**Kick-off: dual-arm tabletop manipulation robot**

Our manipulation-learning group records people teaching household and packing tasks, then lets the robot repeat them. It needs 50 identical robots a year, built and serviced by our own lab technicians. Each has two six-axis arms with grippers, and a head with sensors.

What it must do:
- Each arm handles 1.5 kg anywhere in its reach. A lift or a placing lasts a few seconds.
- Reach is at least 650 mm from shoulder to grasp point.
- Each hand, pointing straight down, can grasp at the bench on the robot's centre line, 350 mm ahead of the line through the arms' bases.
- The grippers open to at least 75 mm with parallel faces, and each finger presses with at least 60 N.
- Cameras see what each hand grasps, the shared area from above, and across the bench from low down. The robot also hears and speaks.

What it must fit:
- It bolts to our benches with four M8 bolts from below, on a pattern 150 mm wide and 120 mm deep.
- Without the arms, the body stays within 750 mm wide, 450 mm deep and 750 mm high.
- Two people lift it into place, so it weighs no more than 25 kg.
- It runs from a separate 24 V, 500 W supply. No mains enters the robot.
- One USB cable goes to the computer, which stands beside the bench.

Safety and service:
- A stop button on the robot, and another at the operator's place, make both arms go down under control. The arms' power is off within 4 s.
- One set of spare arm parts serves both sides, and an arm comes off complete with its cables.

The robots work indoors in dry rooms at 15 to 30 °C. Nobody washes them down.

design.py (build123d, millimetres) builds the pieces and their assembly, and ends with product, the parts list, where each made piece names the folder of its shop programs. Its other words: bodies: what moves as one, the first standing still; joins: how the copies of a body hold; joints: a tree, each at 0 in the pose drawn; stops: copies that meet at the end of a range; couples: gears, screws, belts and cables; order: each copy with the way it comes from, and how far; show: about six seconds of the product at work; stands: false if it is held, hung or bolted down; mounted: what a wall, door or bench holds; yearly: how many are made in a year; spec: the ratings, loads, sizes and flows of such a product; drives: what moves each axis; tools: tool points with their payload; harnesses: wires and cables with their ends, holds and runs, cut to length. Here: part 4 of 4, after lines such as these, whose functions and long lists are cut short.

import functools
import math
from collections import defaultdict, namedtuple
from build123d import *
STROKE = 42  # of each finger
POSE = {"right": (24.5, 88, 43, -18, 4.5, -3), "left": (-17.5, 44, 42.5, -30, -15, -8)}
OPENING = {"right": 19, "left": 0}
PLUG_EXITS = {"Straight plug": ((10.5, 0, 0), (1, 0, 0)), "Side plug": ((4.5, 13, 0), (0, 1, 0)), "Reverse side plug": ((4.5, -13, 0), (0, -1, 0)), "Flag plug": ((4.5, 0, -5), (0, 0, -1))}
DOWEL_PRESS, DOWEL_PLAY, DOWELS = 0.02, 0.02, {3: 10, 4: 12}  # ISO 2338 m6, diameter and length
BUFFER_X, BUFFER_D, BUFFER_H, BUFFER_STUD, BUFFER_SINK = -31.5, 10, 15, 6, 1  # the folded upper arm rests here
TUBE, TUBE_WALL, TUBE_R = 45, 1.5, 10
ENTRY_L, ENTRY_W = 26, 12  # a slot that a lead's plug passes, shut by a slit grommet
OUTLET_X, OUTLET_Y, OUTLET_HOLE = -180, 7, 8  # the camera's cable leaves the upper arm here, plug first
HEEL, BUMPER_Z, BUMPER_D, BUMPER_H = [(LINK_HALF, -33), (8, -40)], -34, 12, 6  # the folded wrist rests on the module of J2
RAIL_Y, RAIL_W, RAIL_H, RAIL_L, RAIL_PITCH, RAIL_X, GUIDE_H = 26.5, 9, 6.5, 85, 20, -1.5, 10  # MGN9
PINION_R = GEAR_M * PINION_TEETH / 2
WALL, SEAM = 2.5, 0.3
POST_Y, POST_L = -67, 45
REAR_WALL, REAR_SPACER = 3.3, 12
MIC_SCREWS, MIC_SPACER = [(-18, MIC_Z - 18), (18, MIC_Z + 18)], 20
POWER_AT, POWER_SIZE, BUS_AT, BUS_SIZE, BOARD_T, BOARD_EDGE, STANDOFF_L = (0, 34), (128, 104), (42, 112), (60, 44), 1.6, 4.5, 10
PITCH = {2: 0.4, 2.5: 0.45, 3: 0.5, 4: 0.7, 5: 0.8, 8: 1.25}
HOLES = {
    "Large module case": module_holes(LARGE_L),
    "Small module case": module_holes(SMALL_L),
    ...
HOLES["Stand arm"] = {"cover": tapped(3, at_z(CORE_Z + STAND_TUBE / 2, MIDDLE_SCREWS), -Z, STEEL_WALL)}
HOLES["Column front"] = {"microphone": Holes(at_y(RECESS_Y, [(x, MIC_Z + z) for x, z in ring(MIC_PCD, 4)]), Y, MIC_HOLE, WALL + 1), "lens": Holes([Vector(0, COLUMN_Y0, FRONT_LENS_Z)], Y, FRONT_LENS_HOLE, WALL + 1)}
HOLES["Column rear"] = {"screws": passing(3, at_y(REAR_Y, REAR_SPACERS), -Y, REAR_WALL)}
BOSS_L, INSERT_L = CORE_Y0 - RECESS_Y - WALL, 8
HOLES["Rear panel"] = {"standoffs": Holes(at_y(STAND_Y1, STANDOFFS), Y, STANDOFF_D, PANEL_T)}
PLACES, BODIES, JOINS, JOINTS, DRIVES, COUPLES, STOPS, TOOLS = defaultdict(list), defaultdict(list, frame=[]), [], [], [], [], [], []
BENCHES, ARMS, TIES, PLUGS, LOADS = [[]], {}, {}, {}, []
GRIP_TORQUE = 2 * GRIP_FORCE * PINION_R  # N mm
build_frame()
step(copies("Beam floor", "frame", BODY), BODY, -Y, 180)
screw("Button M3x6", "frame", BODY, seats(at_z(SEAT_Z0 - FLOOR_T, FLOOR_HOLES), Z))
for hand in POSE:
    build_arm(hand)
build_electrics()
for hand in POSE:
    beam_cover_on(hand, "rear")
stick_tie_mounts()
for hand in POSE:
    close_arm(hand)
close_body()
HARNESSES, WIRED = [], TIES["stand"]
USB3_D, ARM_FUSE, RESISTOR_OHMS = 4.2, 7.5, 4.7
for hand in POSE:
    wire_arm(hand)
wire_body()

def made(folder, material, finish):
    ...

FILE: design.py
def threads(piece):
    return [thread(h.thread, at, at + h.way * h.thread_depth) for h in HOLES.get(piece, {}).values() if h.thread for at in h.spots]


def thread(m, start, end, male=False, pitch=None):
    return {"male": male, "d": m, "pitch": pitch or PITCH[m], "from": list(start), "to": list(end)}


def spacer(length):
    return {"bought": f"hexagon spacer M3x{length}, male-female", "material": "brass", "finish": "brass", "threads": [thread(3, (0, 0, 0), (0, 0, -6), True), thread(3, (0, 0, length), (0, 0, length - 7))]}


def posture(hand, angles, gap):
    return {**{f"{hand} J{k}": a - b for k, (a, b) in enumerate(zip(angles, POSE[hand]), 1)}, f"{hand} grip": round(math.degrees((gap - OPENING[hand]) / PINION_R))}


ALUMINIUM, PROFILE, SHEET = "aluminium 6061-T6", "aluminium 6063-T6", "aluminium 5052-H32"
BLACK, BRIGHT, WHITE = "black anodised", "aluminium", "white paint"
LARGE = "servo actuator 24 V, brushless, planetary 40:1, 9 N m rated, 27 N m peak, crossed-roller output, two encoders, CAN driver (DM-J4340P-2EC class)"
SMALL = "servo actuator 24 V, brushless, planetary 10:1, 3 N m rated, 7 N m peak, two encoders, CAN driver with switched 120 ohm terminator (DM-J4310-2EC class)"
STANDARDS = {"Cap": "ISO4762", "Button": "ISO7380", "Countersunk": "ISO10642", "Tapping": "TAPPING"}

product = {
    "name": "Dual-arm tabletop manipulation robot",
    "yearly": 50,
    "pieces": {
        "Arm base": made("arm_base", ALUMINIUM, BLACK),
        "Turntable": made("turntable", ALUMINIUM, BLACK),
        "Shoulder drive cheek": made("shoulder_drive_cheek", ALUMINIUM, BLACK),
        "Shoulder idler cheek": made("shoulder_idler_cheek", ALUMINIUM, BLACK),
        "Module holder": made("module_holder", ALUMINIUM, BLACK),
        "Clamp cap": made("clamp_cap", ALUMINIUM, BLACK),
        "Idler hub": made("idler_hub", ALUMINIUM, BLACK),
        "Elbow drive cheek": made("elbow_drive_cheek", ALUMINIUM, BLACK),
        "Elbow idler cheek": made("elbow_idler_cheek", ALUMINIUM, BLACK),
        "Bearing cover": made("bearing_cover", SHEET, BLACK),
        "Elbow bridge": made("elbow_bridge", ALUMINIUM, BLACK),
        "Wrist holder": made("wrist_holder", ALUMINIUM, BLACK),
        "Holder plate": made("holder_plate", ALUMINIUM, BLACK),
        "Wrist bracket": made("wrist_bracket", ALUMINIUM, BLACK),
        "Wrist cap": made("wrist_cap", ALUMINIUM, BLACK),
        "Cable clamp": made("cable_clamp", ALUMINIUM, BLACK),
        "Wrist link": made("wrist_link", ALUMINIUM, BLACK),
        "Tool flange": made("tool_flange", ALUMINIUM, BLACK),
        "Gripper housing": made("gripper_housing", ALUMINIUM, BLACK),
        "Finger carrier": made("finger_carrier", ALUMINIUM, BLACK),
        "Upper arm tube": made("upper_arm_tube", PROFILE, BLACK),
        "Forearm tube": made("forearm_tube", PROFILE, BLACK),
        "Beam core": made("beam_core", PROFILE, BRIGHT),
        "Spine": made("spine", PROFILE, BRIGHT),
        "Rail plate": made("rail_plate", ALUMINIUM, BRIGHT),
        "Right arm seat": made("right_arm_seat", ALUMINIUM, BRIGHT),
        "Left arm seat": made("left_arm_seat", ALUMINIUM, BRIGHT),
        "Gusset": made("gusset", ALUMINIUM, BRIGHT),
        "Pinion hub": made("pinion_hub", "aluminium 7075-T6", BRIGHT),
        "Pinion": made("pinion", "stainless steel 420", "stainless steel"),
        "Rack": made("rack", "stainless steel 420", "stainless steel"),
        "Finger": made("finger", "PA12", "#2c2e2e plastic"),
        "Camera mount": made("camera_mount", "PA12", "#2c2e2e plastic"),
        "Camera strap": made("camera_strap", "PA12", "#2c2e2e plastic"),
        "Camera hood": made("camera_hood", "PA12", "#2c2e2e plastic"),
        "Front carrier": made("front_carrier", "PA12", "#2c2e2e plastic"),
        "Cable duct": made("cable_duct", "PA12", "#3c4040 plastic"),
        "Finger pad": made("finger_pad", "rubber NBR", "grey rubber"),
        "Stand sole": made("stand_sole", "mild steel S235", WHITE),
        "Stand post": made("stand_post", "mild steel S235", WHITE),
        "Stand arm": made("stand_arm", "mild steel S235", WHITE),
        "Stand flange": made("stand_flange", "mild steel S235", WHITE),
        "Beam floor": made("beam_floor", SHEET, WHITE),
        "Rear panel": made("rear_panel", SHEET, BRIGHT),
        "Camera bracket": made("camera_bracket", SHEET, BRIGHT),
        "Left front cover": made("left_front_cover", "PA12", WHITE),
        "Right front cover": made("right_front_cover", "PA12", WHITE),
        "Left rear cover": made("left_rear_cover", "PA12", WHITE),
        "Right rear cover": made("right_rear_cover", "PA12", WHITE),
        "Middle cover": made("middle_cover", "PA12", WHITE),
        "Head front": made("head_front", "PA12", WHITE),
        "Head rear": made("head_rear", "PA12", WHITE),
        "Stand hood": made("stand_hood", "PA12", WHITE),
        "Column front": made("column_front", "ABS", "white plastic"),
        "Column rear": made("column_rear", "ABS", "white plastic"),
        "Shell boss": made("shell_boss", "ABS", "white plastic"),
        "Power board": made("power_board", "FR4", "green plastic"),
        "Bus board": made("bus_board", "FR4", "green plastic"),
        "Large module case": {"bought": LARGE, "material": "aluminium", "finish": BLACK, "grams": 322, "threads": threads("Large module case")},
        "Large module output": {"bought": LARGE, "material": "steel", "finish": "steel", "grams": 40, "threads": threads("Module output")},
        "Small module case": {"bought": SMALL, "material": "aluminium", "finish": BLACK, "grams": 260, "threads": threads("Small module case")},
        "Small module output": {"bought": SMALL, "material": "steel", "finish": "steel", "grams": 40, "threads": threads("Module output")},
        "Bearing inner ring": {"bought": "BEARING 6803"},
        "Bearing outer ring": {"bought": "BEARING 6803"},
        "Rail": {"bought": f"miniature linear guide rail MGN9, {RAIL_L} long", "material": "stainless steel", "finish": "stainless steel", "grams": 32},
        "Carriage": {"bought": "ball carriage MGN9H", "material": "stainless steel", "finish": "stainless steel", "grams": 26, "threads": threads("Carriage")},
        "Board camera": {"bought": "USB camera module 32 x 32, M12 lens 100 degrees, 5 V 0.2 A", "finish": "black plastic", "grams": 14},
        "Depth camera": {"bought": "depth camera RealSense D435, USB-C, 5 V 0.7 A", "material": "aluminium", "finish": "#202224 plastic", "grams": 75, "threads": threads("Depth camera")},
        "Speaker": {"bought": "loudspeaker 40 mm, 4 ohm 3 W", "finish": "black plastic", "grams": 28},
        "Microphone array": {"bought": "USB voice module, four microphones and stereo amplifier, 5 V 0.9 A", "finish": "black plastic", "grams": 20},
        "USB hub": {"bought": "industrial USB 3 hub, seven ports, 24 V 0.6 A", "material": "aluminium", "finish": "dark grey paint", "grams": 160},
        "Brake resistor": {"bought": f"wire-wound brake resistor in an aluminium housing, {RESISTOR_OHMS} ohm, size HS50", "material": "aluminium", "finish": "brass", "grams": 32},
        "Power inlet": {"bought": "locking panel socket M22, two poles, keyed, 24 V 30 A", "finish": "black plastic", "grams": 20, "threads": [thread(22, (0, 0, 0), (0, 0, 16), True, 1)]},
        "Remote socket": {"bought": "panel socket M12, A-coded, eight poles, with leads, 24 V 2 A", "material": "brass", "finish": "steel", "grams": 18, "threads": [thread(16, (0, 0, 0), (0, 0, 10), True, 1.5)]},
        "Host socket": {"bought": "panel coupler M22, USB 3 type B to type A", "finish": "black plastic", "grams": 18, "threads": [thread(22, (0, 0, 0), (0, 0, 24), True, 1)]},
        "Stop button": {"bought": "emergency stop button 22 mm, latching, two normally closed contacts, 24 V 3 A", "finish": "red plastic", "grams": 40, "threads": [thread(22, (0, 0, 0), (0, 0, 12), True, 1)]},
        "Panel nut": {"bought": "panel nut M22x1", "finish": "black plastic", "grams": 2, "threads": [thread(22, (0, 0, 0), (0, 0, 4), False, 1)]},
        "Socket nut": {"bought": "panel nut M16x1.5", "material": "brass", "finish": "steel", "grams": 3, "threads": [thread(16, (0, 0, 0), (0, 0, 3), False, 1.5)]},
        "Nut M3": {"bought": "ISO4032 M3"},
        **{f"Dowel {d}x{length}": {"bought": f"ISO2338 {d}x{length}"} for d, length in DOWELS.items()},
        "Shoulder buffer": {"bought": f"rubber buffer {BUFFER_D} x {BUFFER_H} with a steel stud M4", "material": "rubber", "finish": "black rubber", "grams": 3, "threads": [thread(4, (0, 0, 0), (0, 0, -BUFFER_STUD), True)]},
        "Wrist bumper": {"bought": f"self-adhesive domed bumper {BUMPER_D} x {BUMPER_H}", "material": "rubber", "finish": "black rubber"},
        "Standoff": {"bought": f"STANDOFF M3x{STANDOFF_L}"},
        **{f"Spacer M3x{length}": spacer(length) for length in (REAR_SPACER, MIC_SPACER, POST_L)},
        "Insert M3": {"bought": "INSERT M3x5"},
        "Insert M4": {"bought": f"INSERT M4x{INSERT_L}"},
        "Arm grommet": {"bought": f"slit oval rubber grommet {ENTRY_L} x {ENTRY_W} for a {TUBE_WALL} mm wall", "material": "rubber", "finish": "black rubber"},
        "Beam grommet": {"bought": f"slit oval rubber grommet {ENTRY_L} x {ENTRY_W} for a {WALL} mm wall", "material": "rubber", "finish": "black rubber"},
        "Camera grommet": {"bought": f"slit rubber grommet for a {OUTLET_HOLE} mm hole", "material": "rubber", "finish": "black rubber"},
        **{name: {"bought": f"{name.lower()} XT30 2+2 with hood, 15 A", "material": "PA6", "finish": "black plastic", "grams": 3} for name in PLUG_EXITS},
        "Tie mount": {"bought": "self-adhesive cable tie mount 10 x 10", "material": "PA6", "finish": "black plastic"},
        **{name: {"bought": f"{STANDARDS[name.split()[0]]} {name.split()[2]}", "finish": "blackened steel"} for name in PLACES if " screw " in name},
        "Countersunk screw M3x10": {"bought": "ISO10642 M3x10", "finish": "stainless steel"},
        "Cap screw M2.5x16": {"bought": "ISO4762 M2.5x16", "finish": "stainless steel"},
    },
    "bodies": dict(BODIES),
    "joins": JOINS,
    "joints": sorted(JOINTS, key=lambda joint: " J" not in joint["name"]),
    "stops": STOPS,
    "couples": COUPLES,
    # The arms have no brakes or balance springs, and 1.5 kg is a brief duty in most poses: over rated, under peak. It asks up to 25 N m of J2, 14 of J3 and 5.3 of J4.
    # Without end they hold 1 kg at 320 mm from the shoulder with the hand slanting down, 0.45 kg with the hand level, and their own weight to 440 mm.
    # The modules report their temperature, and the controller sets the load down before one trips.
    "drives": DRIVES,
    "tools": TOOLS,
    "harnesses": HARNESSES,
    "order": BENCHES[0],
    "show": [
        {"move": posture("right", (24, 80, 60, -35, 0, 0), 20), "seconds": 0.7},
        {"move": {**posture("right", (38, 118, 95, -45, 10, 40), 20), **posture("left", (15, 70, 60, -50, 0, -60), 40)}, "seconds": 1.3},
        {"move": {**posture("right", (38, 118, 95, -45, 10, 40), 40), **posture("left", (15, 92, 58, -50, 0, -60), 40)}, "seconds": 0.7},
        {"move": {**posture("right", (0, 55, 55, -30, -25, 0), 40), **posture("left", (15, 92, 58, -50, 0, -60), 14)}, "seconds": 1},
        {"move": posture("left", (-10, 85, 85, -45, 25, 0), 14), "seconds": 0.8},
        {"move": posture("left", (-34, 116, 95, -50, 0, 60), 14), "seconds": 0.9},
        {"move": posture("left", (-34, 116, 95, -50, 0, 60), 36), "seconds": 0.5},
        {"move": {**posture("right", POSE["right"], OPENING["right"]), **posture("left", POSE["left"], OPENING["left"])}, "seconds": 1.2},
    ],
    "stands": False,
    "mounted": ["Stand sole-1"],  # by four M8 bolts from under the bench
    "spec": {"grams": 21500, "volts": 24, "watts": 500, "loads": LOADS,
             "work": [{"drive": f"{hand} grip", "by": "motor", "out": f"{hand} jaw 1", "travel": STROKE, "newtons": 60, "rated": GRIP_TORQUE} for hand in POSE]},
}
